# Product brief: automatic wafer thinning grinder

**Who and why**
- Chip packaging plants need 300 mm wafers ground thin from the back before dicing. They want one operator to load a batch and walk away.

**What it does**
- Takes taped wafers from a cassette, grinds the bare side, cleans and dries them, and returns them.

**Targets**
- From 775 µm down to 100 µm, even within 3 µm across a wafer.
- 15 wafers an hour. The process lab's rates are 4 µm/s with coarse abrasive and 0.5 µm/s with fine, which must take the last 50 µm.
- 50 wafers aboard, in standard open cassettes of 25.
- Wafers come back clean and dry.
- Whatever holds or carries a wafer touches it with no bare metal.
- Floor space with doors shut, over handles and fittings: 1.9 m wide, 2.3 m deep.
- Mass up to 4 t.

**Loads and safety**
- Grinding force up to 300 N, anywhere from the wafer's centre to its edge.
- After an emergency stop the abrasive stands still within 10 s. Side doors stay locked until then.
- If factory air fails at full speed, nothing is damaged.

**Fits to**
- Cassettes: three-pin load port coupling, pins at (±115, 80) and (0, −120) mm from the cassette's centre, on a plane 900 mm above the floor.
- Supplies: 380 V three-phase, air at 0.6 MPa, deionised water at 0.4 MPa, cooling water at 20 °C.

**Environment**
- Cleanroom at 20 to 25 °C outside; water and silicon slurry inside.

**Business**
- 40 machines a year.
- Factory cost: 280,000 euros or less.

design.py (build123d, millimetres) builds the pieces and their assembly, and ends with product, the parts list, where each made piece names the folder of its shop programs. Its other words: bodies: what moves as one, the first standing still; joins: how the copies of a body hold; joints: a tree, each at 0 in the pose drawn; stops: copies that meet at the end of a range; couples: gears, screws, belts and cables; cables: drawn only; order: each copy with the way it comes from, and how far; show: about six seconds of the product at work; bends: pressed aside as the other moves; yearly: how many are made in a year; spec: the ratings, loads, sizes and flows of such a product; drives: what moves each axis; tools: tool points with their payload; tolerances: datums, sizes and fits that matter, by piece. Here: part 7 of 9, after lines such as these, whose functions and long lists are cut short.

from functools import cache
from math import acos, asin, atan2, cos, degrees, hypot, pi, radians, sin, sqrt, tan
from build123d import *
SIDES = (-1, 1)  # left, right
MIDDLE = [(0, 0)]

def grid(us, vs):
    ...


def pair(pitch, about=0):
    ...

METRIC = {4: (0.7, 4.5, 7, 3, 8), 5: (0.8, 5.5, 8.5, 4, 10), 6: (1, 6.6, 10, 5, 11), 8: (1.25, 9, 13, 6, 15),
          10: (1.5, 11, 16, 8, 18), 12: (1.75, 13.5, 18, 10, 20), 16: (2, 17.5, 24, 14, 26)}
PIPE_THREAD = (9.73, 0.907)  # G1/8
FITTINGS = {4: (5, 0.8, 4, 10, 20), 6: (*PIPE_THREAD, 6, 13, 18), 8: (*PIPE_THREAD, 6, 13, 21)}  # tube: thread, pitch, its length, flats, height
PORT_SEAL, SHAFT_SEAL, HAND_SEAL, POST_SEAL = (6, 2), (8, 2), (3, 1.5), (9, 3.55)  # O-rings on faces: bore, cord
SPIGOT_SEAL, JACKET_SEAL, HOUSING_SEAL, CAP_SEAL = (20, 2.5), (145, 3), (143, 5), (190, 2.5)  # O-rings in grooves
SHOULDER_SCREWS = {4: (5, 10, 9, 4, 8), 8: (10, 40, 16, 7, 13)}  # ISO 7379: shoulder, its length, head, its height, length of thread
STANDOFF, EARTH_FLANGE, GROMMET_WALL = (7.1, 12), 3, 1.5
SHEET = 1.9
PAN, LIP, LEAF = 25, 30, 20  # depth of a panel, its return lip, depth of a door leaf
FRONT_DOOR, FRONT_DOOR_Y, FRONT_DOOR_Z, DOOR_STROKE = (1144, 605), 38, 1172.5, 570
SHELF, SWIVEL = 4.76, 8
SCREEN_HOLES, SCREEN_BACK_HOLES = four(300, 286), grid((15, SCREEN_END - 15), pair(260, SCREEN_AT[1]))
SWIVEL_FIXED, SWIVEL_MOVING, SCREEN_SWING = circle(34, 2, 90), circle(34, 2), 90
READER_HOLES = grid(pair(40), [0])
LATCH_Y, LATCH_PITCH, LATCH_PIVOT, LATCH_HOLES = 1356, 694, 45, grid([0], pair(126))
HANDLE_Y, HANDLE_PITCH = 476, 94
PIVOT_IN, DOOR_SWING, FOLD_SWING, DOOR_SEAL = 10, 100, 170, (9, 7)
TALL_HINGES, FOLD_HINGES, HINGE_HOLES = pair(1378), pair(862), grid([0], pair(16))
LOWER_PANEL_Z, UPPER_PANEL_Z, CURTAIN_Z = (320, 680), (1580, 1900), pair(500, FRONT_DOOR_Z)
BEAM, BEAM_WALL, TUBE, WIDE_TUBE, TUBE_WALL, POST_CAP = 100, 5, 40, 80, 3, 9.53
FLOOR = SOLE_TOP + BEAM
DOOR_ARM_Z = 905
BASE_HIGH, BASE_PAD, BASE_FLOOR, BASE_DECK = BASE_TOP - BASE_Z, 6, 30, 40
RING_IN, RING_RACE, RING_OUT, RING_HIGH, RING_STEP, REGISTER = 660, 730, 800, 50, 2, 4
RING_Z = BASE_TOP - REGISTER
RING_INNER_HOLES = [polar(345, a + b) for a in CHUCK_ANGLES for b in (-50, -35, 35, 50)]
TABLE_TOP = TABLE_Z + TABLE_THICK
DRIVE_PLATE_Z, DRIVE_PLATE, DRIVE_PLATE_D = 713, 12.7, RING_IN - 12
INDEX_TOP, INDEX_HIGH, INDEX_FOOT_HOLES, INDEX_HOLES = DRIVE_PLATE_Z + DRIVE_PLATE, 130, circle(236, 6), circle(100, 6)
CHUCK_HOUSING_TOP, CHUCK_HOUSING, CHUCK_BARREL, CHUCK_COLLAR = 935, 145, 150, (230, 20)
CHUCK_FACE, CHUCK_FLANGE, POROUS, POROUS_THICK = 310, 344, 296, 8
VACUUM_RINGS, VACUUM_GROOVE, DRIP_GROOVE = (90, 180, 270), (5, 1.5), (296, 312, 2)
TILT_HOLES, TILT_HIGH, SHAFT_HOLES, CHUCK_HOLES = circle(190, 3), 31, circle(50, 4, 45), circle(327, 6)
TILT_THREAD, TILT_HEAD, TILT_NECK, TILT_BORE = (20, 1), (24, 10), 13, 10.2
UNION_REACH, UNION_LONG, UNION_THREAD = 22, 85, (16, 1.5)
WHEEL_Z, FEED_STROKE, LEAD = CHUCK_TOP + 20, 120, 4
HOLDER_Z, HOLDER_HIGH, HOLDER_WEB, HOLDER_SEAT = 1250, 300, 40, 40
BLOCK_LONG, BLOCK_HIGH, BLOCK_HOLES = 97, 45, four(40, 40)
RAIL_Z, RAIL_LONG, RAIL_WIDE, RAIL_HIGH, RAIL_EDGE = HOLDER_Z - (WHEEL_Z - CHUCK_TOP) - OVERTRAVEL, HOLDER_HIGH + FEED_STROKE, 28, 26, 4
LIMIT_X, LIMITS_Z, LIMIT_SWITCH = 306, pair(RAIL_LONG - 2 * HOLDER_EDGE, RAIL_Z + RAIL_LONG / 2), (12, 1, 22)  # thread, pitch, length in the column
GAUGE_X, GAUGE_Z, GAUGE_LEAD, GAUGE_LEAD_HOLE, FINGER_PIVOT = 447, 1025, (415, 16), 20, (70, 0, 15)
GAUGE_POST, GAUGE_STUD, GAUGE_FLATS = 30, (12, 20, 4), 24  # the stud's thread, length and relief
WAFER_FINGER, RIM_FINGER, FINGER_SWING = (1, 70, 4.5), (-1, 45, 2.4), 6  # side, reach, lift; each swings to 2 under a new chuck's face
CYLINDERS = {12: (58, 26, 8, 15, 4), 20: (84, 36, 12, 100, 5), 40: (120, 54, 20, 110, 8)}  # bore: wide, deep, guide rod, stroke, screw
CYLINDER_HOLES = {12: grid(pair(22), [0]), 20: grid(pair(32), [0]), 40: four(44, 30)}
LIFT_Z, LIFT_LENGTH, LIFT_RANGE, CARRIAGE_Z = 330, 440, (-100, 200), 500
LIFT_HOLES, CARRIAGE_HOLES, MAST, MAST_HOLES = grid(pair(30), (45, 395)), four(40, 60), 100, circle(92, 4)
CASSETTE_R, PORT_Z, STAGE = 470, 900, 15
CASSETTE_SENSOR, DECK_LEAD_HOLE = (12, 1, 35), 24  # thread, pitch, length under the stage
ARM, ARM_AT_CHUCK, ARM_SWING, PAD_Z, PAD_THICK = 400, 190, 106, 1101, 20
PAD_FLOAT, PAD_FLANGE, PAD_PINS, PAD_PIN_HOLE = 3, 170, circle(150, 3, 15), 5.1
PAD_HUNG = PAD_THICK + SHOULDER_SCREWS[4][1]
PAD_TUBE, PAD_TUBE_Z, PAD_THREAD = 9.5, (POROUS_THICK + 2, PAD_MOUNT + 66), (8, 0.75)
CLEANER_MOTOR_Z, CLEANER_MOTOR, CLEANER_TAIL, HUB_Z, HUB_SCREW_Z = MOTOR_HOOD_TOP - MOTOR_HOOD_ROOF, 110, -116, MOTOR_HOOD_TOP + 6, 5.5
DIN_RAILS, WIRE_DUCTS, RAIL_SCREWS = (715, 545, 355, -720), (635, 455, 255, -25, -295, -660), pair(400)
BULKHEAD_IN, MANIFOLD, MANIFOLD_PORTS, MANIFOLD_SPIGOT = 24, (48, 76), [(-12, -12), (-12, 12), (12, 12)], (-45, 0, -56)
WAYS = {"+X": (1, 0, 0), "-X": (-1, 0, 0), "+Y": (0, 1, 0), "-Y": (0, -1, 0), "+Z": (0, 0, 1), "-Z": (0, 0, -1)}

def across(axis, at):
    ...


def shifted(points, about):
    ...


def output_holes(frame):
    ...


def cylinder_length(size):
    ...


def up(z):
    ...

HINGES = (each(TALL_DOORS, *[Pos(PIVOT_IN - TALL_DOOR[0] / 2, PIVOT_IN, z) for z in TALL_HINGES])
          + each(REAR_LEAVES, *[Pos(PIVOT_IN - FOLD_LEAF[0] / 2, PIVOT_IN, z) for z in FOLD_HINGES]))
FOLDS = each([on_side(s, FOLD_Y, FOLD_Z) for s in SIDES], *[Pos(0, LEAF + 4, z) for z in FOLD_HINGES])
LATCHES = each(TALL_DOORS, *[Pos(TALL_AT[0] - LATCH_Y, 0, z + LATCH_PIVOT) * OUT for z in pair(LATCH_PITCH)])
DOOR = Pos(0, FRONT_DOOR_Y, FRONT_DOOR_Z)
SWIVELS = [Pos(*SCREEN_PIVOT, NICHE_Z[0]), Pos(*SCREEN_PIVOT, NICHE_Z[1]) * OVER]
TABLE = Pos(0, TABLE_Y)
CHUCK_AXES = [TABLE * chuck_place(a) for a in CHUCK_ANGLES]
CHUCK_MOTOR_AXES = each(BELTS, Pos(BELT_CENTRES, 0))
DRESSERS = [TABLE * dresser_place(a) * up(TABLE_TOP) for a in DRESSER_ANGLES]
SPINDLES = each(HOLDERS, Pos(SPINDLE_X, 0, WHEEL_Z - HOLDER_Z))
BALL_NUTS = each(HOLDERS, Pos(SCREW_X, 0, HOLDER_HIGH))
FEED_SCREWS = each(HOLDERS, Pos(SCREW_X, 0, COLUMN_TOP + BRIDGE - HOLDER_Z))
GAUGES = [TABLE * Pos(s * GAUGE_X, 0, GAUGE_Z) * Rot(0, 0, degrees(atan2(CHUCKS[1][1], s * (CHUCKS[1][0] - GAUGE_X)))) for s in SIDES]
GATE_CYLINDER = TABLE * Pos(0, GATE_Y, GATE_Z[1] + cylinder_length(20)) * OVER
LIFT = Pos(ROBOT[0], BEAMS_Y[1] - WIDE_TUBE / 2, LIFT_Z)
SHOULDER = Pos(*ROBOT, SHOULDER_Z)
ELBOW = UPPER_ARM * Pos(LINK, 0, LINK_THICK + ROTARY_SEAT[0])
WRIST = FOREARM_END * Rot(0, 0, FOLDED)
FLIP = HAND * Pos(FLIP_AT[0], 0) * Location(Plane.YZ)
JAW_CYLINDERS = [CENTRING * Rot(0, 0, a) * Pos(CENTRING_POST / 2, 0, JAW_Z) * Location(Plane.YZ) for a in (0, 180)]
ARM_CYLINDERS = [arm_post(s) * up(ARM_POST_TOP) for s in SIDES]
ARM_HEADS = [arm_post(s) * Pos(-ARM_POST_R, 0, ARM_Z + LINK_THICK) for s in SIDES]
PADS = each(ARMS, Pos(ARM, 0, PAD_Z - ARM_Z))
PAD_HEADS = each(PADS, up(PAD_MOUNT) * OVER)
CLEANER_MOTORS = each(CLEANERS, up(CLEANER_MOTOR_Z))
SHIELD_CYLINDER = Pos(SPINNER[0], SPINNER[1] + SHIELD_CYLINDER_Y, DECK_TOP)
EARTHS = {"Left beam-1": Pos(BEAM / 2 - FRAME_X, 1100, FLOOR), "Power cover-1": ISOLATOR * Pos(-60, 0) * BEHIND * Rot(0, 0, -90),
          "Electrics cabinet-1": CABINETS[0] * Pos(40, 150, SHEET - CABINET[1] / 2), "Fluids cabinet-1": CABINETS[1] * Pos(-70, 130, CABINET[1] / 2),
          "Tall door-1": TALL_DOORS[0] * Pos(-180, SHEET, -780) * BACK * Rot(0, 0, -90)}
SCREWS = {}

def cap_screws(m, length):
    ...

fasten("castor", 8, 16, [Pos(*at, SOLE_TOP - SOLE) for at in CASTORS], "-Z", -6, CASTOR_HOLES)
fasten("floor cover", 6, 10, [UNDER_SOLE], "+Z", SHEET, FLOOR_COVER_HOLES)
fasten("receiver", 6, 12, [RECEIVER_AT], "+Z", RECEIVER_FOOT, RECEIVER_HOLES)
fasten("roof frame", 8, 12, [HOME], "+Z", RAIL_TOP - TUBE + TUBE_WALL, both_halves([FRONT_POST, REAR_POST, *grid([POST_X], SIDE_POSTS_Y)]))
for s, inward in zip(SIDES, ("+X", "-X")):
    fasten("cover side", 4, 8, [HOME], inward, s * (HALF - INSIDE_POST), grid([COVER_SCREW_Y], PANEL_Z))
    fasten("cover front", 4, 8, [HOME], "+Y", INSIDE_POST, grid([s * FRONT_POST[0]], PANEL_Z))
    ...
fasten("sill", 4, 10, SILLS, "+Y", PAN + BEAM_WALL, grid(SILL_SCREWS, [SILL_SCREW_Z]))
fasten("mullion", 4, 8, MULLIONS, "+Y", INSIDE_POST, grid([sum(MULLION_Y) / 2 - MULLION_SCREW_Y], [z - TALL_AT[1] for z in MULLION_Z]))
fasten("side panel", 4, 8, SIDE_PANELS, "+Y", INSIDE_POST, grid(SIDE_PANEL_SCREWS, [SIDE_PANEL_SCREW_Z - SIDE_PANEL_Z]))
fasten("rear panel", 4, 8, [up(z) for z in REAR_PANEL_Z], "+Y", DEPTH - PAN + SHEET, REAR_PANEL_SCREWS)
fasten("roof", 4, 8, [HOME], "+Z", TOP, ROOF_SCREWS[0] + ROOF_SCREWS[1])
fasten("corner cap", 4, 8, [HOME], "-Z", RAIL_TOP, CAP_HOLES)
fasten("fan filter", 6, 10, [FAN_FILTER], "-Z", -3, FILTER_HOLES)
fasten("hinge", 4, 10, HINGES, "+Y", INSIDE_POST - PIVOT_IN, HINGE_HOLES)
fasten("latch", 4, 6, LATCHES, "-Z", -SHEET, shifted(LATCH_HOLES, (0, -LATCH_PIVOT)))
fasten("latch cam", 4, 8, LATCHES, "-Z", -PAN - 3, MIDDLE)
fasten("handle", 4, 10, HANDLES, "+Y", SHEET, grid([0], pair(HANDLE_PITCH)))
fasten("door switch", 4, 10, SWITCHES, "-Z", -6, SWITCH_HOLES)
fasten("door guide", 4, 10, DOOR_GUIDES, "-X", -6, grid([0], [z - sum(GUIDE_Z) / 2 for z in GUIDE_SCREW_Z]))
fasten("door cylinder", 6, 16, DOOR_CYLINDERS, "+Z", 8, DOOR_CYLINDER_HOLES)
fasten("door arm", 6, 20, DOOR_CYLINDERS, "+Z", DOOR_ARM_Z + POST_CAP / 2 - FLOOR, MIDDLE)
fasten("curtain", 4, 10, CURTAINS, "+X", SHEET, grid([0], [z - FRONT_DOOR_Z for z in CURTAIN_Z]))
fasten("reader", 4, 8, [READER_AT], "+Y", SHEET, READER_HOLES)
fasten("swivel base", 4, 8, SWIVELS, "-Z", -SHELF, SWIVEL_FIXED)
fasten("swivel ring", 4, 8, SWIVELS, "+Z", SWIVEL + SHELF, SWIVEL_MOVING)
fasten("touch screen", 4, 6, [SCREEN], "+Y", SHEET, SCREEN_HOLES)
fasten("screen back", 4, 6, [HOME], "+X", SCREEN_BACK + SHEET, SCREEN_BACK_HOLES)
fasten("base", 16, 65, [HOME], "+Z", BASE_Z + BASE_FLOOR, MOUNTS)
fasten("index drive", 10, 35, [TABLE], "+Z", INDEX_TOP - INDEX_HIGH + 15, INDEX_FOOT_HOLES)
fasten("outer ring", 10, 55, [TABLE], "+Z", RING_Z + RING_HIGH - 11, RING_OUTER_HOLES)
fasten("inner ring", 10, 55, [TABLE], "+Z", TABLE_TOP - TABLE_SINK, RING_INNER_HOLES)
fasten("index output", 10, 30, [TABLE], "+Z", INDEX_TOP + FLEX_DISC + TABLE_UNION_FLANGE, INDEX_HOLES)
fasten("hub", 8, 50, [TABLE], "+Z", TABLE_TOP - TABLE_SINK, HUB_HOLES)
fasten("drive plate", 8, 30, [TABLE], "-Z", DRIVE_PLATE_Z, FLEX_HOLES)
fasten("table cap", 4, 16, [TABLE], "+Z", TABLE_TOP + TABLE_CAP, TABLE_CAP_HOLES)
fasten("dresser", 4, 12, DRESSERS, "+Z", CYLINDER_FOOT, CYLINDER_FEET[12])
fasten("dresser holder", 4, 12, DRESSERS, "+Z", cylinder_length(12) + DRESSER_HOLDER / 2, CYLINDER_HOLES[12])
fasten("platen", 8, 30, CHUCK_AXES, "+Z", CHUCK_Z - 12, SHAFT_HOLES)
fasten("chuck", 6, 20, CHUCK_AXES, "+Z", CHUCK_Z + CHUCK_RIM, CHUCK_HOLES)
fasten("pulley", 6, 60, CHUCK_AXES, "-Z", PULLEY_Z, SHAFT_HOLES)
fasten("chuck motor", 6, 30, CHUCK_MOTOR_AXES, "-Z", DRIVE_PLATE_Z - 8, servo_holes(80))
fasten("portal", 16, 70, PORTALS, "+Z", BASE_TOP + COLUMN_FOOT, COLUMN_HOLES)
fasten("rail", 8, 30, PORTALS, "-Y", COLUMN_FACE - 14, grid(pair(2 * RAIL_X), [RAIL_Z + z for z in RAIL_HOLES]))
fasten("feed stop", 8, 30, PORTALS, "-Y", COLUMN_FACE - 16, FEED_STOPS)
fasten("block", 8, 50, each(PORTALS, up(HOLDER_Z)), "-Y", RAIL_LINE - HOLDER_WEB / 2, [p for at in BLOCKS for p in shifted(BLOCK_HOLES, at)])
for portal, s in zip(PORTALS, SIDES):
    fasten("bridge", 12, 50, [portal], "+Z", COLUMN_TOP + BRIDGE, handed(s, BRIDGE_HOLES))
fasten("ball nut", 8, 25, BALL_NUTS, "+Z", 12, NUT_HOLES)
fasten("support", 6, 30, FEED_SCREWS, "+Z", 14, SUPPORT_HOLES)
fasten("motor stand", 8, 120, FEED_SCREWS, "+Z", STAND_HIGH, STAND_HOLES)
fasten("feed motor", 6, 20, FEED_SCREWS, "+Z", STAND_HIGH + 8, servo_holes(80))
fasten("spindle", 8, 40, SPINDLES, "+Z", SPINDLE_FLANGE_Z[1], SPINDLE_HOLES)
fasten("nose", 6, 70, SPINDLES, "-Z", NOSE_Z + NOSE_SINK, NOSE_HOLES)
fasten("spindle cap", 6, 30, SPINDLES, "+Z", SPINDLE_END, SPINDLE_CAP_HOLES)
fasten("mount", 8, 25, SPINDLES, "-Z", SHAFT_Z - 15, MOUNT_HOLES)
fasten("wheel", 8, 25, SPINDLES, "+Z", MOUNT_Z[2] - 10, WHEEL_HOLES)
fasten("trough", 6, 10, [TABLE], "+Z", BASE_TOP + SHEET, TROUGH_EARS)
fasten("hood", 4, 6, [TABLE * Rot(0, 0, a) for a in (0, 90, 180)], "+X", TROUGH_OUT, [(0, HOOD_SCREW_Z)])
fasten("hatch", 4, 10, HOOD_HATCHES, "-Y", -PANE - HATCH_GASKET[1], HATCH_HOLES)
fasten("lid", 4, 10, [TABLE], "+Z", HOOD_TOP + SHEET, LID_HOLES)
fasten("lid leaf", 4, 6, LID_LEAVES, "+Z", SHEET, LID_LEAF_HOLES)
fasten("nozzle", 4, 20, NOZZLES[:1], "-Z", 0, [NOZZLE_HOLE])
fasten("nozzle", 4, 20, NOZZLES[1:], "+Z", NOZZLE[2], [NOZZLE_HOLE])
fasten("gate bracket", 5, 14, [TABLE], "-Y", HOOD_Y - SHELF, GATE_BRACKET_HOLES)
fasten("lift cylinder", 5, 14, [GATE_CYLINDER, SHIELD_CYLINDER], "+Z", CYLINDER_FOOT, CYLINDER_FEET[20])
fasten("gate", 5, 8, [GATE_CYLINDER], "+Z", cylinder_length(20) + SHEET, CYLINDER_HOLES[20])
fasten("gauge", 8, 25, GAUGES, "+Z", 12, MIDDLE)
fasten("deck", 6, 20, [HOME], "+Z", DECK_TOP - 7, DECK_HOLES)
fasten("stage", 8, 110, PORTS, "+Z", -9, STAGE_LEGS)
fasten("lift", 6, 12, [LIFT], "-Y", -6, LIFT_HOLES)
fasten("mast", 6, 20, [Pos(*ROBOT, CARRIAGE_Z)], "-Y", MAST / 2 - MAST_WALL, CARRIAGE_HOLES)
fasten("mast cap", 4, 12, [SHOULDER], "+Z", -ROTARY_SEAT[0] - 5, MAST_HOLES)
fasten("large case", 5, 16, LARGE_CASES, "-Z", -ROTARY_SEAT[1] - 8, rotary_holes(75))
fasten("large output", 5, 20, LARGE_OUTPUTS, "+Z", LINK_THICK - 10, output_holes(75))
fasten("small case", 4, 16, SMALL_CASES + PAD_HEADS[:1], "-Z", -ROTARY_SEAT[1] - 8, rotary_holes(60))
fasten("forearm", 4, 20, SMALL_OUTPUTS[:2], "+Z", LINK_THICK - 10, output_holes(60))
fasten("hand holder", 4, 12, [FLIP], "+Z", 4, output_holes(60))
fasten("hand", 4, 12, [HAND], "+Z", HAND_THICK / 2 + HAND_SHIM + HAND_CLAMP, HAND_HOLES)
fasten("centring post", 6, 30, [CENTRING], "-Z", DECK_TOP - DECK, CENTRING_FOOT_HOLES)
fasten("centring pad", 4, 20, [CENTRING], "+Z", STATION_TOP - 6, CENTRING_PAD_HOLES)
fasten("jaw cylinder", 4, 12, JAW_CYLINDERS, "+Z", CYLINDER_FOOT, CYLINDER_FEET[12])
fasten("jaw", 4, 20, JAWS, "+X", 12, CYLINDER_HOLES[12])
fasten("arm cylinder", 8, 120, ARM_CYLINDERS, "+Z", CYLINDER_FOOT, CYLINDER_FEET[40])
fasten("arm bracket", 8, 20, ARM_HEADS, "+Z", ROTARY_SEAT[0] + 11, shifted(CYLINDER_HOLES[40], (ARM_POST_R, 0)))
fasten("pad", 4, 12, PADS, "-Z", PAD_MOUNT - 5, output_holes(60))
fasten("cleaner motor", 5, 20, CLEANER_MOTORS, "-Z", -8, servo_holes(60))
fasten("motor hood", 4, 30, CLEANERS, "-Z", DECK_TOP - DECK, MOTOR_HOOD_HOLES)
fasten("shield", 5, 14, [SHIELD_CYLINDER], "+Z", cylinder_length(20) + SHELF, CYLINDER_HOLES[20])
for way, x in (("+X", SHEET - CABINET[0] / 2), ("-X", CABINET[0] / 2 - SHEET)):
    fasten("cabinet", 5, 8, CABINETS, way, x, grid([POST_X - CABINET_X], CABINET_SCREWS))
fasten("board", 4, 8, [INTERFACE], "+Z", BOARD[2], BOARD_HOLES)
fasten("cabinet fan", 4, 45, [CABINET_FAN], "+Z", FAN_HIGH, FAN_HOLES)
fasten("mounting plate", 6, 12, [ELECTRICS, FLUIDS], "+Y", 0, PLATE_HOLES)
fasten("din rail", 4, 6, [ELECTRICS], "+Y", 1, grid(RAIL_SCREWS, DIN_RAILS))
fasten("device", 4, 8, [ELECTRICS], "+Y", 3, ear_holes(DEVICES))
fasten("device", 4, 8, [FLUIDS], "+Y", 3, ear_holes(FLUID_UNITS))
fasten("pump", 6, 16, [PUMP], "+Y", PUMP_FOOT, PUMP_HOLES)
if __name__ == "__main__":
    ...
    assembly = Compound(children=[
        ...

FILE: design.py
        *cap_screws(10, 35),  # Screw M10x35
        *cap_screws(10, 55),  # Screw M10x55
        *cap_screws(12, 50),  # Screw M12x50
        *cap_screws(16, 65),  # Screw M16x65
        *cap_screws(16, 70),  # Screw M16x70
    ])


# ======== Pieces

WHITE, GREY, BLACK, SMOKED = "#f0f1ee paint", "#3e465f paint", "black plastic", "#141819 plastic"


def made(material, finish, *names):
    return {name: {"folder": name.lower().replace(" ", "_"), "material": material, "finish": finish} for name in names}


def bought(name, finish, grams, threads=(), **more):
    return {"bought": name, "finish": finish, "grams": grams, **({"threads": list(threads)} if threads else {}), **more}


def unit(name, *parts):
    """The parts of one bought unit: piece, finish, grams and threads."""
    return {piece: bought(name, *rest) for piece, *rest in parts}


def thread(axis, start, end, d, points=MIDDLE, pitch=None, male=False):
    ends = lambda at, p: list(across(axis, at).from_local_coords(tuple(p)))
    return [{"male": male, "d": d, "pitch": pitch or METRIC[d][0], "from": ends(start, p), "to": ends(end, p)} for p in points]


def stud(start, end, d, pitch):
    return thread("Z", start, end, d, pitch=pitch, male=True)


def o_ring(seal):
    return {"bought": "O-ring {:g} x {:g}, FKM 75".format(*seal), "finish": "black rubber", "material": "rubber FKM"}


def fitting(name, tube, grams):
    d, pitch, length, _, _ = FITTINGS[tube]
    return bought(name, "stainless steel", grams, stud(0, -length, d, pitch))


def slide_threads(size):
    return thread("Z", cylinder_length(size), cylinder_length(size) - 10, CYLINDERS[size][4], CYLINDER_HOLES[size])


PIECES = {
    **made("mild steel S235", WHITE, "Sole plate", "Left beam", "Right beam", "Cross beam", "Mount pad", "Side post", "Middle post", "Corner post", "Front post",
           "Rear post", "Wide post cap", "Post cap", "Front deck rail", "Middle deck rail", "Side deck rail", "Robot post", "Left top rail", "Right top rail",
           "Roof rail", "Niche shelf", "Screen end", "Door arm", "Cover strip", "Drop pipe", "Hose bar", "Tall door frame", "Side door frame", "Plate rail"),
    **made("steel DC01", WHITE, "Left corner cover", "Right corner cover", "Stop facet", "Niche wall", "Lower front panel", "Upper front panel", "Sill",
           "Power cover", "Utility cover", "Front roof", "Rear roof", "Screen housing", "Screen back", "Front door", "Electrics cabinet", "Fluids cabinet",
           "Side tray", "Cross tray", "Floor tray"),
    **made("steel DC01", GREY, "Left header", "Right header", "Mullion", "Side panel", "Rear panel", "Tall door", "Rear door", "Folding door"),
    **made("galvanised steel DX51D", "zinc steel", "Electrics plate", "Fluids plate", "Floor cover"),
    **made("PC", SMOKED, "Front window", "Side window"),
    **made("PC", "clear", "Hatch"),
    **made("acrylic", "#dde6ea plastic", "Name plate"),
    **made("acetal (POM)", BLACK, "Corner cap"),
    **made("acetal (POM)", "white plastic", "Splash collar"),
    **made("PVC", "grey plastic", "Brush disc"),
    **made("UHMW-PE", "white plastic", "Door guide"),
    **made("HDPE", "white plastic", "Drip tray"),
    **made("PEEK", "#b9a98c plastic", "Centring pad", "Centring pin", "Spinner chuck", "Hand shim", "Pad rim"),
    **made("cast iron GJL-300", "#aab0b4 paint", "Base", "Portal column", "Spindle holder"),
    **made("cast iron GJL-300", "nickel", "Index table"),
    **made("steel C45", "nickel", "Table hub", "Feed bridge", "Feed stop"),
    **made("stainless steel 420", "stainless steel", "Spindle shaft", "Chuck shaft", "Thrust disc", "Platen"),
    **made("stainless steel 304", "stainless steel", "Table cap", "Dresser holder", "Chuck housing", "Spindle housing", "Spindle nose", "Nose spacer", "Thrust spacer",
           "Cooling jacket", "Spindle cap", "Wheel mount", "Trough floor", "Trough inner wall", "Trough outer wall", "Drain pipe", "Hood wall", "Hood front",
           "Hood rim", "Hood lid", "Exhaust duct", "Gate", "Gate bracket", "Gauge post", "Port pin", "Centring table", "Spinner bowl", "Brush sink",
           "Spinner shield", "Shield lug", "Pad tube", "Drain spigot", "Stem stay", "Motor clamp", "Lid leaf", "Hood baffle", "Gate blade", "Drip apron"),
    **made("stainless spring steel 301", "stainless steel", "Flex disc"),
    **made("rubber EPDM", "black rubber", "Hatch gasket", "Hood gasket"),
    **made("foam", "black rubber", "Lid gasket"),
    **made("FR4", "green plastic", "Interface board"),
    **made("bronze CuAl10", "bronze", "Tilt screw"),
    **made("aluminium 6061-T6", "anodised aluminium", "Drive plate", "Motor stand", "Wheel ring", "Deck", "Cassette stage", "Stage leg", "Robot mast", "Mast cap",
           "Upper arm", "Forearm", "Wrist", "Hand holder", "Hand clamp", "Centring post", "Centring jaw", "Arm pedestal", "Arm bracket", "Transfer arm",
           "Pad stem", "Pad flange", "Pad cup", "Motor hood"),
    **made("graphite", "graphite", "Air bush", "Thrust pad"),
    **made("ceramic Al2O3", "ceramic", "Chuck frame", "Porous plate", "Hand", "Hand cover"),

    "Levelling foot": bought("levelling foot M20 x 100, base 114, 20 kN", "stainless steel", 1300, stud(52, 150, 20, 2.5)),
    "Foot nut": {"bought": "ISO4035 M20"},
    **unit("low castor 78 x 52, 1000 kg", ("Castor fork", "zinc steel", 1200), ("Castor wheel", BLACK, 350)),
    "Damping pad": bought("machine damping pad 140 x 80 x 12, 12 kN", "black rubber", 170, material="rubber NBR"),
    "Seam spacer": bought("spacer 4.3 x 10 x 3", "zinc steel", 2),
    "Fan filter": bought("fan filter unit 1175 x 575, H14, 230 V 120 W", "aluminium", 18000),
    **unit("15 inch touch screen 24 V 25 W", ("Touch screen", "#23272e plastic", 3000, thread("Y", 0, -5, 4, SCREEN_HOLES)), ("Screen glass", "#2f4fb0 plastic", 260)),
    **unit("hollow friction swivel 44, torque hinge 1.5 N m", ("Swivel base", "blackened steel", 45, thread("Z", 0, 4, 4, SWIVEL_FIXED)),
           ("Swivel ring", "blackened steel", 35, thread("Z", SWIVEL, 4, 4, SWIVEL_MOVING))),
    **unit("emergency stop button 22 mm with guard ring, 2 NC, 24 V", ("Stop guard", "#d8c414 plastic", 70, stud(0, -14, 22, 1)), ("Stop button", "#c0141c plastic", 15)),
    **unit("lit push button 22 mm, 24 V", ("Button", "stainless steel", 35, stud(0, -14, 22, 1)), ("Button lens", "#8fe39a plastic", 2)),
    "Legend plate": bought("self-adhesive legend plate 28 x 16", "#8d94a3 plastic", 1),
    **unit("signal tower 50 mm, three tiers, folding foot, 24 V 5 W", ("Tower base", "#cfd4dc plastic", 190, stud(0, -14, 22, 1)), ("Green lamp", "#2cb818 plastic", 45),
           ("Amber lamp", "#b87a10 plastic", 45), ("Red lamp", "#70101c plastic", 45), ("Tower ring", "#44507a plastic", 6), ("Tower cap", "#202a80 plastic", 12)),
    **unit("hand-held code reader 5 V 2 W with wall cup", ("Reader cup", "#30343c plastic", 50, thread("Y", 0, -7, 4, READER_HOLES)), ("Code reader", BLACK, 150)),
    "Reader gland": bought("cable gland M12 x 1.5", BLACK, 6, stud(0, -10, 12, 1.5)),
    "Gland nut": bought("gland lock nut M12 x 1.5", BLACK, 2, thread("Z", 0, 5, 12, pitch=1.5)),
    "Power inlet": bought("mains inlet, panel plug M40, 3P+N+PE, 230 V / 400 V 50 A", "nickel", 260, stud(0, -BULKHEAD_IN, 40, 1.5)),
    "Earth stud": bought("earth weld stud M6 with contact flange", "stainless steel", 6, stud(EARTH_FLANGE, 13, 6, 1), material="stainless steel 304"),
    "Earth nut": {"bought": "ISO4032 M6"},
    "Bracket nut": {"bought": "ISO4032 M5", "finish": "stainless steel"},
    "Clinch nut": {"bought": "CLINCH M4"},
    "Pump nut": {"bought": "CLINCH M6"},
    "Standoff": {"bought": "STANDOFF M4x12"},
    "Cable bush": bought("push-in cable bush 16", BLACK, 0.6, material="PA6"),
    "Lid grommet": bought("grommet 20", "black rubber", 0.8, material="rubber EPDM"),
    "Slot trim": bought("grommet edging for 2 mm sheet, 330 long", "black rubber", 9, material="rubber EPDM"),
    "Hole trim": bought("grommet edging for 2 mm sheet, 250 long", "black rubber", 7, material="rubber EPDM"),
    "Tall door seal": bought("self-adhesive EPDM foam seal 9 x 7, 4600 long", "black rubber", 30, material="foam"),
    "Side door seal": bought("self-adhesive EPDM foam seal 9 x 7, 3800 long", "black rubber", 25, material="foam"),
    "Drain manifold": bought("drain manifold 32 with a 38 mm spigot and three hose sockets", "grey plastic", 150, material="PVC"),
    "Rinse nozzle": bought("ball jet nozzle 1.2 in a mounting block, push-in for 4 mm tube", "stainless steel", 50),
    "Chuck nozzle": bought("ball jet nozzle 1.2, wide swivel, in a mounting block, push-in for 4 mm tube", "stainless steel", 50),
    "Drain bulkhead": bought("bulkhead fitting M40 x 1.5 for 32 mm drain", "grey plastic", 60, stud(0, -BULKHEAD_IN, 40, 1.5)),
    "Vent bulkhead": bought("bulkhead fitting M40 x 1.5 for 25 mm hose", "grey plastic", 70, stud(0, -BULKHEAD_IN, 40, 1.5)),
    "Bulkhead": bought("bulkhead union M22 x 1 for 12 mm tube", "stainless steel", 90, stud(0, -BULKHEAD_IN, 22, 1)),
    "Panel nut": bought("panel nut M22 x 1", "nickel", 10, thread("Z", 0, 6, 22, pitch=1)),
    "Large panel nut": bought("gland lock nut M40 x 1.5", "nickel", 25, thread("Z", 0, 6, 40, pitch=1.5)),
    **unit("safety light curtain 560 mm, type 4, 24 V 4 W", ("Light curtain", "#f08a10 paint", 380, thread("X", 0, -10, 4, grid([0], [z - FRONT_DOOR_Z for z in CURTAIN_Z]))),
           ("Curtain lens", "#4a1420 plastic", 25)),
    "Main switch": bought("load break switch 3 pole 400 V 63 A, centre fixing", "grey plastic", 300, thread("Z", -SHEET, -16, 22, pitch=1)),
    "Main switch knob": bought("lockable switch front 66 x 66", "#c0141c plastic", 70, stud(0, -14, 22, 1)),
    **unit("single-acting air cylinder 25 x 570 with rod lock, exhaust throttle and reed contacts", ("Door cylinder", "aluminium", 1100),
           ("Door rod", "chrome", 620, thread("Z", DOOR_ARM_Z - POST_CAP / 2 - FLOOR, DOOR_ARM_Z - POST_CAP / 2 - FLOOR - 14, 6))),
    **unit("concealed weld-in hinge, 100 degrees", ("Hinge post", "steel", 55, thread("Y", PAN - PIVOT_IN, 6, 4, HINGE_HOLES)), ("Hinge knuckle", "steel", 85)),
    **unit("weld-on butt hinge 140, 170 degrees", ("Fold hinge pin", "steel", 60), ("Fold hinge knuckle", "steel", 55)),
    **unit("lever latch 32 x 140", ("Latch body", BLACK, 170, thread("Z", 0, 5, 4, shifted(LATCH_HOLES, (0, -LATCH_PIVOT)))),
           ("Latch lever", "#4c5368 paint", 85, thread("Z", -PAN - 2.8, 7 - PAN, 4))),
    "Latch cam": bought("latch cam 58 mm, 6 mm square", "zinc steel", 27),
    "Door handle": bought("bridge handle 94 mm", BLACK, 35, thread("Y", 0, -10, 4, grid([0], pair(HANDLE_PITCH)))),
    "Door switch": bought("coded interlock switch with guard locking, locked by spring, freed by 24 V", "#d8c414 plastic", 190),
    "Door magnet": bought("coded magnet and locking tongue for interlock switch, in a weld-on holder", "stainless steel", 60, material="stainless steel 304"),
    "Safety edge": bought("self-adhesive safety edge 16 x 25, 1110 long, 24 V, with coiled lead", "black rubber", 230, material="rubber EPDM"),

    **unit("crossed roller bearing 660 x 800 x 50", ("Table bearing outer", "steel", 29000),
           ("Table bearing inner", "steel", 31000, thread("Z", RING_HIGH + RING_STEP, 30, 10, RING_INNER_HOLES))),
    **unit("hollow servo actuator with strain wave reducer 100:1, 400 V 750 W, 300 N m", ("Index drive", "black paint", 13000),
           ("Index output", "steel", 4500, thread("Z", 0, -20, 10, INDEX_HOLES))),
    **unit("rotary distributor, 8 ports for air, water and vacuum, with slip ring 400 V 10 A and encoder ways", ("Table union", "stainless steel", 3200), ("Union stem", "stainless steel", 3600)),
    "Tilt springs": bought("stack of 5 disc springs 28 x 10.2 x 1, stainless, 9.5 free", "stainless steel", 21, material="stainless spring steel 301"),
    **{f"{name} shoulder screw": bought(f"shoulder screw ISO 7379 {d} x {length}, M{m}, stainless", "stainless steel", grams, stud(0, -tail, m, METRIC[m][0]))
       for name, m, grams in (("Pad", 4, 4), ("Tilt", 8, 40)) for d, length, _, _, tail in [SHOULDER_SCREWS[m]]},
    "Bonded seal": bought("bonded sealing washer 20.7 x 28 x 1.5, stainless with FKM lip", "stainless steel", 3, material="stainless steel 304"),
    **unit("servo motor 80 frame, 400 V 750 W, 2.39 N m", ("Chuck motor", "black paint", 1800), ("Chuck motor shaft", "steel", 650)),
    **unit("servo motor 80 frame with brake, 400 V 750 W, 2.39 N m", ("Feed motor", "black paint", 2500), ("Feed motor shaft", "steel", 650)),
    **unit("hollow shaft servo motor 60 frame, 230 V 400 W, 1.27 N m", ("Cleaner motor", "black paint", 950), ("Cleaner motor shaft", "stainless steel", 350, thread("Z", CLEANER_TAIL, CLEANER_TAIL + 6, 5))),
    **unit("built-in spindle motor 130 x 142, 380 V 5.5 kW, 6000 rpm", ("Spindle stator", "copper", 8000), ("Spindle rotor", "steel", 2450)),
    **unit("hollow servo actuator size 14, strain wave 100:1, 24 V 40 W", ("Large servo", "black paint", 800), ("Large servo output", "steel", 400, thread("Z", 0, -10, 5, output_holes(75)))),
    **unit("hollow servo actuator size 11, strain wave 100:1, 24 V 25 W", ("Small servo", "black paint", 420), ("Small servo output", "steel", 200, thread("Z", 0, -10, 4, output_holes(60)))),
    **unit("ball screw actuator 86 x 300, lead 5, servo motor with brake 230 V 200 W", ("Robot lift", "aluminium", 6200), ("Robot carriage", "steel", 1000, thread("Y", -46, -32, 6, CARRIAGE_HOLES))),
    **unit("guided air cylinder 12 x 15, water resistant", ("Small cylinder", "aluminium", 200), ("Small cylinder slide", "stainless steel", 110, slide_threads(12))),
    **unit("guided air cylinder 20 x 100 with end lock and reed contacts", ("Lift cylinder", "aluminium", 950), ("Lift cylinder slide", "stainless steel", 480, slide_threads(20))),
    **unit("guided electric cylinder 40 x 110, ball screw lead 4, servo motor with brake 24 V 60 W", ("Arm cylinder", "aluminium", 2100), ("Arm cylinder slide", "stainless steel", 1400, slide_threads(40))),
    **unit("rotor-mounted rotary union M16 x 1.5 with torque arm, for water and vacuum, 6000 rpm",
           ("Rotary union", "stainless steel", 520, thread("Z", -UNION_LONG, 8 - UNION_LONG, PIPE_THREAD[0], pitch=PIPE_THREAD[1])),
           ("Union rotor", "stainless steel", 90, stud(0, 14, 16, 1.5))),
    **unit("ground ball screw 32 x 4, C3, preloaded nut", ("Ball screw", "steel", 1780, stud(22, 33, 20, 1)), ("Ball nut", "steel", 680)),
    **unit("fixed bearing unit 20 mm, angular contact pair with lock nut", ("Screw support", "blackened steel", 900), ("Support sleeve", "steel", 300, thread("Z", 22, 33, 20, pitch=1))),
    **unit("contact thickness gauge, two independent fingers, 0 to 1800 um, air lift actuator", ("Gauge head", "stainless steel", 600),
           ("Gauge fingers", "stainless steel", 28), ("Rim finger", "stainless steel", 22)),
    "Coupling": bought("disc coupling 44 x 50 with clamp hubs, bores 17 and 19", "aluminium", 170),
    "Feed rail": bought("linear guide rail size 30 x 420", "steel", 1900),
    "Feed block": bought("linear guide block size 30, preloaded, with wipers", "steel", 900, thread("Y", -BLOCK_HIGH, 12 - BLOCK_HIGH, 8, BLOCK_HOLES)),
    "Chuck pulley": bought("timing pulley 5M, 60 teeth", "aluminium", 420),
    "Motor pulley": bought("timing pulley 5M, 20 teeth, bore 19", "aluminium", 55, thread("X", 19, 9.5, 5, [(0, -6)])),
    "Chuck belt": bought("timing belt 685-5M-15", "black rubber", 40, material="rubber CR"),
    "Dressing stone": bought("alumina dressing stone 70 x 34 x 12", "#c9b79a plastic", 80, material="ceramic Al2O3"),
    "Rough segment": bought("diamond crown segment 250 x 4 x 7, 24 teeth, 325 mesh, metal bond", "bronze", 160),
    "Fine segment": bought("diamond crown segment 250 x 4 x 7, 24 teeth, 2000 mesh, resin bond", "#5b4636 plastic", 50, material="bakelite"),
    "Rail cover": bought("clip-on cover strip for guide rail size 30 x 420", "stainless steel", 30, material="stainless spring steel 301", flexible=True),
    "Feed sensor": bought("inductive sensor M12 x 1 with lock nut, 4 mm, 24 V", "nickel", 30, stud(0, -LIMIT_SWITCH[2], *LIMIT_SWITCH[:2])),
    "Spindle gland": bought("EMC cable gland M25 x 1.5", "nickel", 60, stud(0, -10, 25, 1.5)),
    "Table gland": bought("cable gland M16 x 1.5 for two 4 mm tubes", BLACK, 10, stud(0, -10, 16, 1.5)),
    "Gallery plug": {"bought": "ISO4026 M6x4", "finish": "stainless steel"},  # set with thread sealant
    "Air fitting": fitting("push-in fitting G1/8 with seal for 6 mm tube", 6, 12),
    "Water fitting": fitting("stainless push-in fitting G1/8 with seal for 8 mm tube", 8, 16),
    "Elbow fitting": fitting("stainless push-in swivel elbow G1/8 with seal for 6 mm tube", 6, 22),
    "Rotary fitting": fitting("stainless rotary push-in fitting M5 with seal for 4 mm tube, ball bearing", 4, 9),
    "Spinner union": fitting("miniature rotary union M5 for vacuum, metal seal and two ball bearings, 3000 rpm, push-in fitting for 4 mm tube", 4, 30),
    "Hose barb": fitting("hose barb M5 with seal for 3 mm tube", 4, 2),
    "Y piece": bought("plug-in Y fitting, 12 mm stem, two 8 mm tubes", "grey plastic", 15),
    **{f"{name} O-ring": o_ring(seal) for name, seal in (("Port", PORT_SEAL), ("Mount", SHAFT_SEAL), ("Hand", HAND_SEAL), ("Post", POST_SEAL),
                                                         ("Spigot", SPIGOT_SEAL), ("Jacket", JACKET_SEAL), ("Housing", HOUSING_SEAL), ("Cap", CAP_SEAL))},
    "Brush": bought("PVA sponge brush disc 130", "white plastic", 30, material="foam"),
    "Cassette": bought("open cassette for 25 wafers of 300 mm", "#2a2d33 plastic", 2800, prop=True),
    "Wafer": bought("silicon wafer 300 mm", "chrome", 128, prop=True),

    "Cabinet fan": bought("fan 120 x 38 with guard, 24 V 18 W, 300 m3/h", BLACK, 380),
    "DIN rail": bought("DIN rail 35 x 7.5 x 430", "zinc steel", 150),
    "Wire duct": bought("self-adhesive slotted wire duct 40 x 60 x 430", "grey plastic", 170, material="PVC"),
    "Servo drive": bought("three-axis servo drive 400 V, 750 W each, with safe torque off", BLACK, 3600),
    "Small servo drive": bought("three-axis servo drive 230 V, 400 W each, with safe torque off", BLACK, 2400),
    "Multi-axis drive": bought("ten-axis servo drive 24 V with safe torque off", BLACK, 2400),
    "Spindle inverter": bought("inverter 380 V 5.5 kW with safe stop 1, safe torque off, brake chopper, heat sink and fan", "dark grey plastic", 3800),
    "Braking resistor": bought("twin braking resistor 100 ohm, 30 kJ a stop, with thermal switch", "aluminium", 1500),
    "Line filter": bought("line filter 3 phase 400 V 50 A", "aluminium", 1400),
    "Circuit breaker": bought("circuit breaker 3 pole 400 V, C 40 A", "white plastic", 360),
    "Branch breaker": bought("circuit breaker 3 pole 400 V, C 20 A", "white plastic", 360),
    "Small breaker": bought("circuit breaker 3 pole 400 V, C 10 A", "white plastic", 360),
    "Pump breaker": bought("motor circuit breaker 3 pole 400 V, 1 to 1.6 A", "white plastic", 360),
    "Contactor": bought("contactor 3 pole 400 V 38 A, coil 24 V", "grey plastic", 540),
    "Safety relay": bought("safety relay 24 V with instant and delayed contacts", "#d8c414 plastic", 320),
    "Standstill monitor": bought("safe standstill monitor for two motors, 24 V", "#d8c414 plastic", 320),
    "Power supply": bought("power supply 24 V 20 A", "aluminium", 1500),
    "Controller": bought("programmable motion controller with inputs and outputs, 24 V 30 W", "dark grey plastic", 900),
    "Gauge amplifier": bought("gauge amplifier, four channels, 24 V", "grey plastic", 400),
    "Terminal strip": bought("terminal strip, 64 ways with earth terminals", "grey plastic", 700),
    **unit("air filter, regulator and mist separator G1/2, 1 MPa, with check valve and monitored dump valve 24 V", ("Air unit", "aluminium", 1900),
           ("Dump valve", "aluminium", 700), ("Check valve", "aluminium", 250)),
    "Air receiver": bought("air receiver 20 l, 11 bar, with safety valve and drain cock", "#46607f paint", 12000, material="mild steel S235"),
    "Pressure switch": bought("three-channel digital pressure switch 24 V", "white plastic", 180),
    "Valve terminal": bought("valve terminal, 16 solenoid valves for air in two supply zones, 24 V", "aluminium", 2600),
    "Water valves": bought("block of 6 solenoid valves for deionised water, 24 V", "white plastic", 1500),
    "Vacuum valves": bought("block of 14 diaphragm valves for wet vacuum, water and air, with 8 vacuum switches and bus node, 24 V", "white plastic", 1700),
    "Flow meter": bought("bank of four flow meters with needle valves and switches, 1 to 10 l/min", "clear", 950),
    "Leak sensor": bought("free-standing optical leak sensor 24 V", "grey plastic", 25),
    "Cassette sensor": bought("diffuse optical sensor M12 x 1 with lock nut, background suppression, 1 to 20 mm, 24 V", "nickel", 25, stud(0, STAGE, *CASSETTE_SENSOR[:2])),
    "Filter mat": bought("filter mat G3 in a self-adhesive frame 120 x 120", BLACK, 30),
    "Front duct": bought("self-adhesive slotted wire duct 30 x 30 with cover, 874 long", "grey plastic", 170, material="PVC"),
    "Separator": bought("discharge separator 3 l for a liquid ring pump, with float switch and water seal", "stainless steel", 2400),
    "Vacuum pump": bought("liquid ring vacuum pump 380 V 400 W with inlet check valve", "#46607f paint", 14000),
    "Stop pin": {"bought": "ISO2338 6x12"},
    "Dowel": {"bought": "ISO2338 12x50"},
    "Set screw": {"bought": "ISO4026 M5x10"},

    **{f"Screw M{m}x{length}": {"bought": f"ISO4762 M{m}x{length}", "finish": "stainless steel"} for m, length, _ in SCREWS.values()},
}
PIECES["Tilt screw"]["threads"] = stud(TILT_NECK, TILT_HIGH, *TILT_THREAD)
PIECES["Chuck housing"]["threads"] = thread("Z", 0, -CHUCK_COLLAR[1], TILT_THREAD[0], TILT_HOLES, TILT_THREAD[1])
PIECES["Gauge post"]["threads"] = thread("Z", -GAUGE_STUD[2], -GAUGE_STUD[1], GAUGE_STUD[0], male=True)
PIECES["Base"]["threads"] = thread("Z", BASE_HIGH, BASE_HIGH - GAUGE_STUD[1] - 4, GAUGE_STUD[0], grid(pair(2 * GAUGE_X), [0]))
PIECES["Pad tube"]["threads"] = stud(PAD_TUBE_Z[0], PAD_THICK - 1.8, *PAD_THREAD)
PIECES["Pad cup"]["threads"] = thread("Z", PAD_THICK, POROUS_THICK + VACUUM_GROOVE[1], PAD_THREAD[0], pitch=PAD_THREAD[1])


# ======== Bodies, joints and drives

def n(piece, *numbers):
    return [f"{piece}-{k}" for k in numbers]


def nth(k, *pieces):
    return [f"{piece}-{k}" for piece in pieces]


def batch(piece, count, k=1):
    """The k-th run of count copies."""
    return n(piece, *range(count * (k - 1) + 1, count * k + 1))


def screws(name, *sets):
    names, used = [], {}
    for (what, k), (m, length, places) in SCREWS.items():
        first = used.get((m, length), 0) + 1
        used[m, length] = first + len(places) - 1
        if what == name and (k in sets or not sets):
            names += n(f"Screw M{m}x{length}", *range(first, first + len(places)))
    return names


def toward(place, way="+Z"):
    return [round(v, 6) for v in (place * Pos(*WAYS[way])).position - place.position]


BODIES, JOINTS, DRIVES, STOPS, COUPLES = {"frame": []}, [], [], [], []


def joint(name, kind, on, place, copies, span=None, way="+Z", **more):
    """A body, and the joint of the same name that carries it."""
    BODIES[name] = copies
    JOINTS.append({"name": name, "type": kind, "on": on, "moves": name, "at": list(place.position), "axis": toward(place, way), **({"range": list(span)} if span else {}), **more})


def drive(name, by, rated, peak, speed, brake=False):
    DRIVES.append({"joint": name, "by": by, "rated": rated, "peak": peak, "speed": speed, "brake": brake})


def stops(name, span, *between):
    STOPS.extend({"joint": name, "at": at, "between": copies} for at, copies in zip(span, between * 2))


def ram_slide(name, on, place, by, copies, span, newtons, speed, lock=False, **more):
    joint(name, "slide", on, place, by[1:] + copies, span, **more)
    drive(name, by, newtons, newtons, speed, lock)
    stops(name, span, by)


def hand_hinge(name, on, place, halves, copies, span, **more):
    joint(name, "hinge", on, place, copies, span, **more)
    stops(name, span, halves)


RPM = 6  # degrees a second
HANDS, GRITS, CARRIERS = ("left", "right"), ("fine", "rough"), ("loading", "unloading")
CLEANER_INLETS = ("Spinner union-1", "Rotary fitting-3")
FEED_RANGE = (RAIL_Z - HOLDER_Z, RAIL_Z - HOLDER_Z + FEED_STROKE)

joint("index", "hinge", "frame", TABLE * up(RING_Z + RING_HIGH / 2),
      nth(1, "Index table", "Table bearing inner", "Index output", "Flex disc", "Table union", "Table cap", "Cap O-ring", "Table hub", "Drive plate") + batch("Air bush", 6)
      + [c for p in ("Tilt screw", "Tilt springs", "Tilt shoulder screw") for c in batch(p, 9)] + batch("Small cylinder", 2) + batch("Table gland", 2) + batch("Elbow fitting", 6)
      + [c for p in ("Chuck housing", "Housing O-ring", "Chuck motor", "Motor clamp", "Rotary union", "Chuck belt") for c in batch(p, 3)]
      + [c for s in ("inner ring", "index output", "hub", "drive plate", "table cap", "dresser", "chuck motor") for c in screws(s)], (-30, 270))
drive("index", nth(1, "Index drive", "Index output"), 300, 690, 60)
for k, (axis, motor) in enumerate(zip(CHUCK_AXES, CHUCK_MOTOR_AXES), 1):
    joint(f"chuck {k}", "hinge", "index", axis * up(TABLE_TOP),
          nth(k, "Chuck shaft", "Spigot O-ring", "Thrust spacer", "Thrust disc", "Platen", "Chuck frame", "Porous plate", "Chuck pulley", "Union rotor", "Wafer")
          + screws("platen", k) + screws("chuck", k) + screws("pulley", k))
    joint(f"chuck motor {k}", "hinge", "index", motor * up(DRIVE_PLATE_Z), nth(k, "Chuck motor shaft", "Motor pulley", "Set screw"))
    drive(f"chuck {k}", nth(k, "Chuck motor", "Chuck motor shaft"), 7, 20, 600 * RPM)
    COUPLES.append({"follows": f"chuck motor {k}", "drive": f"chuck {k}", "between": nth(k, "Motor pulley", "Chuck pulley"), "belt": f"Chuck belt-{k}"})
for k, grit in enumerate(GRITS, 1):
    joint(f"{grit} feed", "slide", "frame", BALL_NUTS[k - 1],
          nth(k, "Spindle holder", "Ball nut", "Spindle housing", "Spindle nose", "Nose spacer", "Thrust pad", "Cooling jacket", "Spindle stator", "Spindle cap", "Spindle gland", "Air fitting")
          + batch("Feed block", 4, k) + batch("Gallery plug", 5, k) + batch("Port O-ring", 4, k) + batch("Jacket O-ring", 2, k) + batch("Water fitting", 3, k)
          + batch("Air bush", 2, k + 3) + n("Rotary union", k + 3) + [c for s in ("block", "ball nut", "spindle", "nose", "spindle cap") for c in screws(s, k)], FEED_RANGE)
    joint(f"{grit} screw", "hinge", "frame", FEED_SCREWS[k - 1], nth(k, "Ball screw", "Support sleeve", "Coupling", "Feed motor shaft"))
    joint(f"{grit} wheel", "hinge", f"{grit} feed", SPINDLES[k - 1] * up(150),
          nth(k, "Spindle shaft", "Spindle rotor", "Wheel mount", "Mount O-ring", "Wheel ring") + [f"{grit.title()} segment-1"] + n("Union rotor", k + 3) + screws("mount", k) + screws("wheel", k))
    for name, finger in ((f"{grit} gauge", "Gauge fingers"), (f"{grit} rim gauge", "Rim finger")):
        joint(name, "hinge", "frame", GAUGES[k - 1] * Pos(*FINGER_PIVOT), n(finger, k), (0, FINGER_SWING), "+Y")
        drive(name, nth(k, "Gauge head", finger), 0.2, 0.2, 10)
    drive(f"{grit} feed", nth(k, "Feed motor", "Feed motor shaft"), 3300, 10000, 20, True)
    drive(f"{grit} wheel", nth(k, "Spindle stator", "Spindle rotor"), 13, 20, 6000 * RPM)
    stops(f"{grit} feed", FEED_RANGE, nth(4 * k - 1, "Feed block", "Feed stop"), nth(4 * k, "Feed block", "Feed stop"))
    COUPLES.append({"follows": f"{grit} screw", "drive": f"{grit} feed", "ratio": -360 / LEAD, "between": nth(k, "Ball screw", "Ball nut"), "unit": True})
    ram_slide(f"dresser {k}", "index", DRESSERS[k - 1], nth(k, "Small cylinder", "Small cylinder slide"), nth(k, "Dresser holder", "Dressing stone") + screws("dresser holder", k), (0, 15), 55, 50)
    ram_slide(f"jaw {k}", "frame", JAW_CYLINDERS[k - 1], nth(k + 2, "Small cylinder", "Small cylinder slide"), n("Centring jaw", k) + batch("Centring pin", 2, k) + screws("jaw", k), (-15, 0), 40, 50)
ram_slide("gate", "frame", GATE_CYLINDER, nth(1, "Lift cylinder", "Lift cylinder slide"), nth(1, "Gate", "Gate blade") + screws("gate"), (0, 100), 115, 200, True)
ram_slide("shield", "frame", SHIELD_CYLINDER, nth(2, "Lift cylinder", "Lift cylinder slide"), nth(1, "Spinner shield", "Shield lug") + batch("Rinse nozzle", 2) + screws("shield") + screws("nozzle", 2, 3),
          (0, 100), 155, 200, True)

joint("robot lift", "slide", "frame", LIFT * Pos(0, -24, CARRIAGE_Z - LIFT_Z),
      nth(1, "Robot carriage", "Robot mast", "Mast cap", "Large servo") + screws("mast") + screws("mast cap") + screws("large case", 1), LIFT_RANGE)
joint("shoulder", "hinge", "robot lift", SHOULDER, nth(1, "Upper arm", "Large servo output", "Small servo") + screws("large output", 1) + screws("small case", 1), (-170, 170))
joint("elbow", "hinge", "shoulder", ELBOW, ["Forearm-1"] + batch("Small servo output", 2) + screws("forearm"), (-20, 180))
joint("wrist", "hinge", "elbow", WRIST, ["Wrist-1"] + n("Small servo", 2, 3) + screws("small case", 2, 3), (-120, 60))
joint("flip", "hinge", "wrist", FLIP, nth(1, "Hand holder", "Hose barb", "Hand O-ring", "Hand clamp", "Hand shim", "Hand", "Hand cover") + ["Small servo output-3"] + screws("hand holder") + screws("hand"), (0, 180))
drive("robot lift", nth(1, "Robot lift", "Robot carriage"), 700, 2000, 250, True)
stops("robot lift", LIFT_RANGE, nth(1, "Robot lift", "Robot carriage"))
drive("shoulder", nth(1, "Large servo", "Large servo output"), 7, 28, 180)
for k, (carrier, s) in enumerate(zip(CARRIERS, SIDES), 1):
    pad = n("Pad flange", k) + screws("pad", k)
    head = ["Pad stem-1"] + screws("small case", 5) + pad if s < 0 else ["Small servo-4"] + screws("small case", 4)
    ram_slide(f"{carrier} lift", "frame", ARM_CYLINDERS[k - 1], nth(k, "Arm cylinder", "Arm cylinder slide"),
              n("Arm bracket", k) + n("Large servo", k + 1) + screws("arm bracket", k) + screws("large case", k + 1), (-CYLINDERS[40][3], 0), 260, 200, True,
              after={f"{carrier} arm": ARM_SWING})  # it goes lowest over the chuck
    joint(f"{carrier} arm", "hinge", f"{carrier} lift", ARM_HEADS[k - 1],
          n("Transfer arm", k) + n("Large servo output", k + 1) + screws("large output", k + 1) + head, (0, ARM_SWING), "+Z" if s < 0 else "-Z")
    drive(f"{carrier} arm", nth(k + 1, "Large servo", "Large servo output"), 7, 28, 120)
joint("pad", "hinge", "unloading arm", PAD_HEADS[1], ["Small servo output-4"] + pad)
for k, (carrier, holder) in enumerate(zip(CARRIERS, ("loading arm", "pad")), 1):
    joint(f"{carrier} float", "slide", holder, PADS[k - 1] * up(PAD_HUNG),
          nth(k, "Pad cup", "Pad rim", "Pad tube", "Rotary fitting") + n("Porous plate", k + 3) + batch("Pad shoulder screw", 3, k), (0, PAD_FLOAT), holds_by="load")
    stops(f"{carrier} float", (0, PAD_FLOAT), [f"Pad shoulder screw-{3 * k}", f"Pad flange-{k}"], nth(k, "Pad cup", "Pad flange"))
for k, name in enumerate(("elbow", "wrist", "flip", "pad"), 1):
    drive(name, nth(k, "Small servo", "Small servo output"), 4, 11, 180)
for k, (name, tool, rpm) in enumerate((("spinner", ["Spinner chuck-1"], 3000), ("brush", ["Brush disc-1", "Brush-1"], 300)), 1):
    joint(name, "hinge", "frame", CLEANER_MOTORS[k - 1], n("Cleaner motor shaft", k) + n("Set screw", k + 3) + n("Port O-ring", k + 8) + [CLEANER_INLETS[k - 1]] + tool)
    drive(name, nth(k, "Cleaner motor", "Cleaner motor shaft"), 1.27, 3.8, rpm * RPM)

ram_slide("front door", "frame", DOOR, nth(1, "Door cylinder", "Door rod"), ["Door rod-2", "Front door-1", "Front window-1", "Safety edge-1"] + batch("Door arm", 2) + screws("door arm"),
          (0, DOOR_STROKE), 490, 250, True)
joint("screen", "hinge", "frame", SWIVELS[0],
      nth(1, "Screen housing", "Screen back", "Touch screen", "Screen glass", "Cable bush") + batch("Screen end", 2) + batch("Swivel ring", 2) + batch("Stop pin", 2)
      + screws("swivel ring") + screws("touch screen") + screws("screen back"), (0, SCREEN_SWING), holds_by=nth(1, "Swivel base", "Swivel ring"))
stops("screen", (0, SCREEN_SWING), n("Stop pin", 1, 3), n("Stop pin", 1, 5))
for k, hand in enumerate(HANDS, 1):
    latches = {f"{hand} latch {j}": 2 * k - 2 + j for j in (1, 2)}
    hand_hinge(f"{hand} tall door", "frame", HINGES[2 * k - 1], nth(2 * k, "Hinge post", "Hinge knuckle"),
               n("Tall door", k) + batch("Hinge knuckle", 2, k) + batch("Latch body", 2, k) + n("Door magnet", 2 * k) + screws("latch", *latches.values())
               + nth(5, "Earth stud", "Earth nut") * (k == 1), (0, DOOR_SWING), way="-Z", after=dict.fromkeys(latches, 90))
    for name, j in latches.items():
        hand_hinge(name, f"{hand} tall door", LATCHES[j - 1], nth(j, "Latch body", "Latch lever"), nth(j, "Latch lever", "Latch cam") + screws("latch cam", j),
                   (0, 90), way="-Z", holds_by=nth(j, "Latch body", "Latch lever"))
    hand_hinge(f"{hand} side door", "frame", HINGES[2 * k + 3], nth(2 * k + 4, "Hinge post", "Hinge knuckle"),
               nth(k, "Rear door", "Side window") + batch("Hinge knuckle", 2, k + 2) + batch("Fold hinge pin", 2, k), (0, DOOR_SWING), way="-Z")
    hand_hinge(f"{hand} fold", f"{hand} side door", FOLDS[2 * k - 1], nth(2 * k, "Fold hinge pin", "Fold hinge knuckle"),
               nth(k, "Folding door", "Door handle") + n("Side window", k + 2) + batch("Fold hinge knuckle", 2, k) + n("Door magnet", 2 * k - 1) + screws("handle", k),
               (0, FOLD_SWING), after={f"{hand} side door": DOOR_SWING})


# ======== Joins

def joined(kind, to, copies):
    return [[copy, to, kind] for copy in copies]


def paired(kind, first, second):
    return [[a, b, kind] for a, b in zip(first, second)]


SIDE_POSTS = [c for p in ("Side post", "Middle post", "Corner post") for c in batch(p, 2)]
RAIL_COPIES = (nth(1, "Circuit breaker", "Pump breaker") + batch("Small breaker", 2) + batch("Branch breaker", 3), batch("Contactor", 3) + batch("Safety relay", 2) + ["Standstill monitor-1"],
               nth(1, "Power supply", "Controller", "Gauge amplifier"), ["Terminal strip-1"])
JOINS = [  # MAG welds on the frame, TIG on sheet
    *joined("weld", "Sole plate-1", ["Left beam-1", "Right beam-1"] + batch("Cross beam", 4) + batch("Rear post", 2)),
    *joined("weld", "Left beam-1", batch("Cross beam", 4) + SIDE_POSTS[::2]),
    *joined("weld", "Right beam-1", batch("Cross beam", 4) + SIDE_POSTS[1::2]),
    *paired("weld", batch("Front post", 2) + ["Robot post-1"] + batch("Mount pad", 4), n("Cross beam", 1, 1, 2, 3, 4, 3, 4)),
    *paired("weld", batch("Wide post cap", 8) + batch("Post cap", 2), SIDE_POSTS + batch("Rear post", 2) + batch("Front post", 2)),
    *joined("weld", "Front deck rail-1", batch("Front post", 2)),
    *joined("weld", "Middle deck rail-1", batch("Side post", 2)),
    *paired("weld", n("Side deck rail", 1, 2, 1, 2), SIDE_POSTS),
    *paired("weld", 2 * batch("Side door frame", 2), SIDE_POSTS),
    *paired("weld", 2 * batch("Tall door frame", 2), SIDE_POSTS[2:]),
    *joined("weld", "Left top rail-1", batch("Roof rail", 5)),
    *joined("weld", "Right top rail-1", batch("Roof rail", 5)),
    *[j for tray_copy in batch("Side tray", 2) for j in joined("weld", tray_copy, n("Roof rail", 2, 3, 4))],
    *paired("weld", batch("Cross tray", 2) + 2 * batch("Hose bar", 2), n("Roof rail", 1, 4, 4, 4, 5, 5)),
    *joined("weld", "Cross tray-2", batch("Drop pipe", 3)),
    *joined("weld", "Floor tray-1", ["Left beam-1", "Right beam-1"]),
    *joined("weld", "Left corner cover-1", ["Stop facet-1", "Niche wall-1"] + batch("Niche shelf", 2)),
    *paired("weld", batch("Cover strip", 2), nth(1, "Left corner cover", "Right corner cover")),
    *joined("weld", "Niche wall-1", batch("Niche shelf", 2)),
    *joined("weld", "Screen housing-1", batch("Screen end", 2)),
    *joined("weld", "Front door-1", batch("Door arm", 2)),
    *paired("weld", batch("Mullion", 2), ["Left header-1", "Right header-1"]),
    *paired("weld", batch("Hinge knuckle", 8), n("Tall door", 1, 1, 2, 2) + n("Rear door", 1, 1, 2, 2)),
    *paired("weld", batch("Fold hinge pin", 4) + batch("Fold hinge knuckle", 4), n("Rear door", 1, 1, 2, 2) + n("Folding door", 1, 1, 2, 2)),
    *joined("weld", "Trough floor-1", nth(1, "Trough inner wall", "Trough outer wall", "Drain pipe")),
    *joined("weld", "Hood wall-1", nth(1, "Hood front", "Hood rim")),
    *joined("weld", "Hood lid-1", nth(1, "Exhaust duct", "Hood baffle")),
    ["Gate blade-1", "Gate-1", "weld"],
    ["Shield lug-1", "Spinner shield-1", "weld"],
    ["Drain spigot-1", "Spinner bowl-1", "weld"],
    *paired("weld", batch("Plate rail", 4), 2 * ["Electrics cabinet-1"] + 2 * ["Fluids cabinet-1"]),
    *paired("weld", batch("Door magnet", 4), nth(1, "Folding door", "Tall door") + nth(2, "Folding door", "Tall door")),
    *paired("weld", batch("Earth stud", 5), EARTHS),  # stud welds
    *paired("glue", 2 * batch("Tall door seal", 2), batch("Tall door frame", 2) + batch("Corner post", 2)),
    *paired("glue", 3 * batch("Side door seal", 2), batch("Side door frame", 2) + SIDE_POSTS),
    ["Drain manifold-1", "Drain bulkhead-1", "glue"],  # solvent cement
    *paired("glue", ["Front window-1", "Name plate-1"] + batch("Side window", 4), ["Front door-1", "Upper front panel-1"] + batch("Rear door", 2) + batch("Folding door", 2)),  # acrylic foam tape
    ["Safety edge-1", "Front door-1", "glue"],
    *joined("glue", "Electrics plate-1", batch("Wire duct", len(WIRE_DUCTS))),
    *joined("glue", "Right corner cover-1", batch("Legend plate", 4)),
    *paired("glue", batch("Front duct", 2) + ["Filter mat-1"], nth(1, "Left corner cover", "Right corner cover", "Electrics cabinet")),
    *paired("glue", batch("Air bush", 10), n("Chuck housing", 1, 1, 2, 2, 3, 3) + n("Spindle housing", 1, 1, 2, 2)),  # epoxy from here on
    *paired("glue", batch("Porous plate", 5), batch("Chuck frame", 3) + batch("Pad cup", 2)),
    *paired("glue", batch("Pad rim", 2), batch("Pad cup", 2)),
    *joined("glue", "Deck-1", ["Drain spigot-2", "Drip apron-1"]),
    *paired("glue", nth(1, "Fine segment", "Rough segment", "Brush", "Hand cover"), batch("Wheel ring", 2) + nth(1, "Brush disc", "Hand")),
    *[[*nth(k, a, b), kind] for k in (1, 2) for a, b, kind in (
        ("Dressing stone", "Dresser holder", "glue"), ("Thrust pad", "Spindle nose", "glue"), ("Spindle stator", "Cooling jacket", "glue"),
        ("Spindle rotor", "Spindle shaft", "press"), ("Coupling", "Ball screw", "clamp"), ("Coupling", "Feed motor shaft", "clamp"))],
    *paired("press", batch("Port pin", 6) + batch("Centring pin", 4), n("Cassette stage", 1, 1, 1, 2, 2, 2) + n("Centring jaw", 1, 1, 2, 2)),
    *paired("press", batch("Stop pin", 6), batch("Screen end", 2) + 2 * batch("Niche shelf", 2)),
    *paired("press", batch("Cable bush", 2), nth(2, "Screen end", "Niche shelf")),
    *joined("press", "Electrics cabinet-1", batch("Clinch nut", 2)),
    *joined("press", "Fluids plate-1", batch("Pump nut", 4)),
    *joined("press", "Fluids plate-1", batch("Standoff", 6)),
    *paired("press", batch("Dowel", 8), 4 * ["Base-1"] + n("Portal column", 1, 1, 2, 2)),
    *paired("clamp", batch("Rail cover", 4), batch("Feed rail", 4)),
    *paired("press", batch("Y piece", 2), n("Bulkhead", 3, 4)),
    *paired("rests", n("Cassette", 1, 1, 1, 2, 2, 2), batch("Port pin", 6)),
    *paired("rests", batch("Wafer", 5), batch("Porous plate", 3) + batch("Cassette", 2)),
    *paired("rests", batch("Splash collar", 2), batch("Lid leaf", 2)),
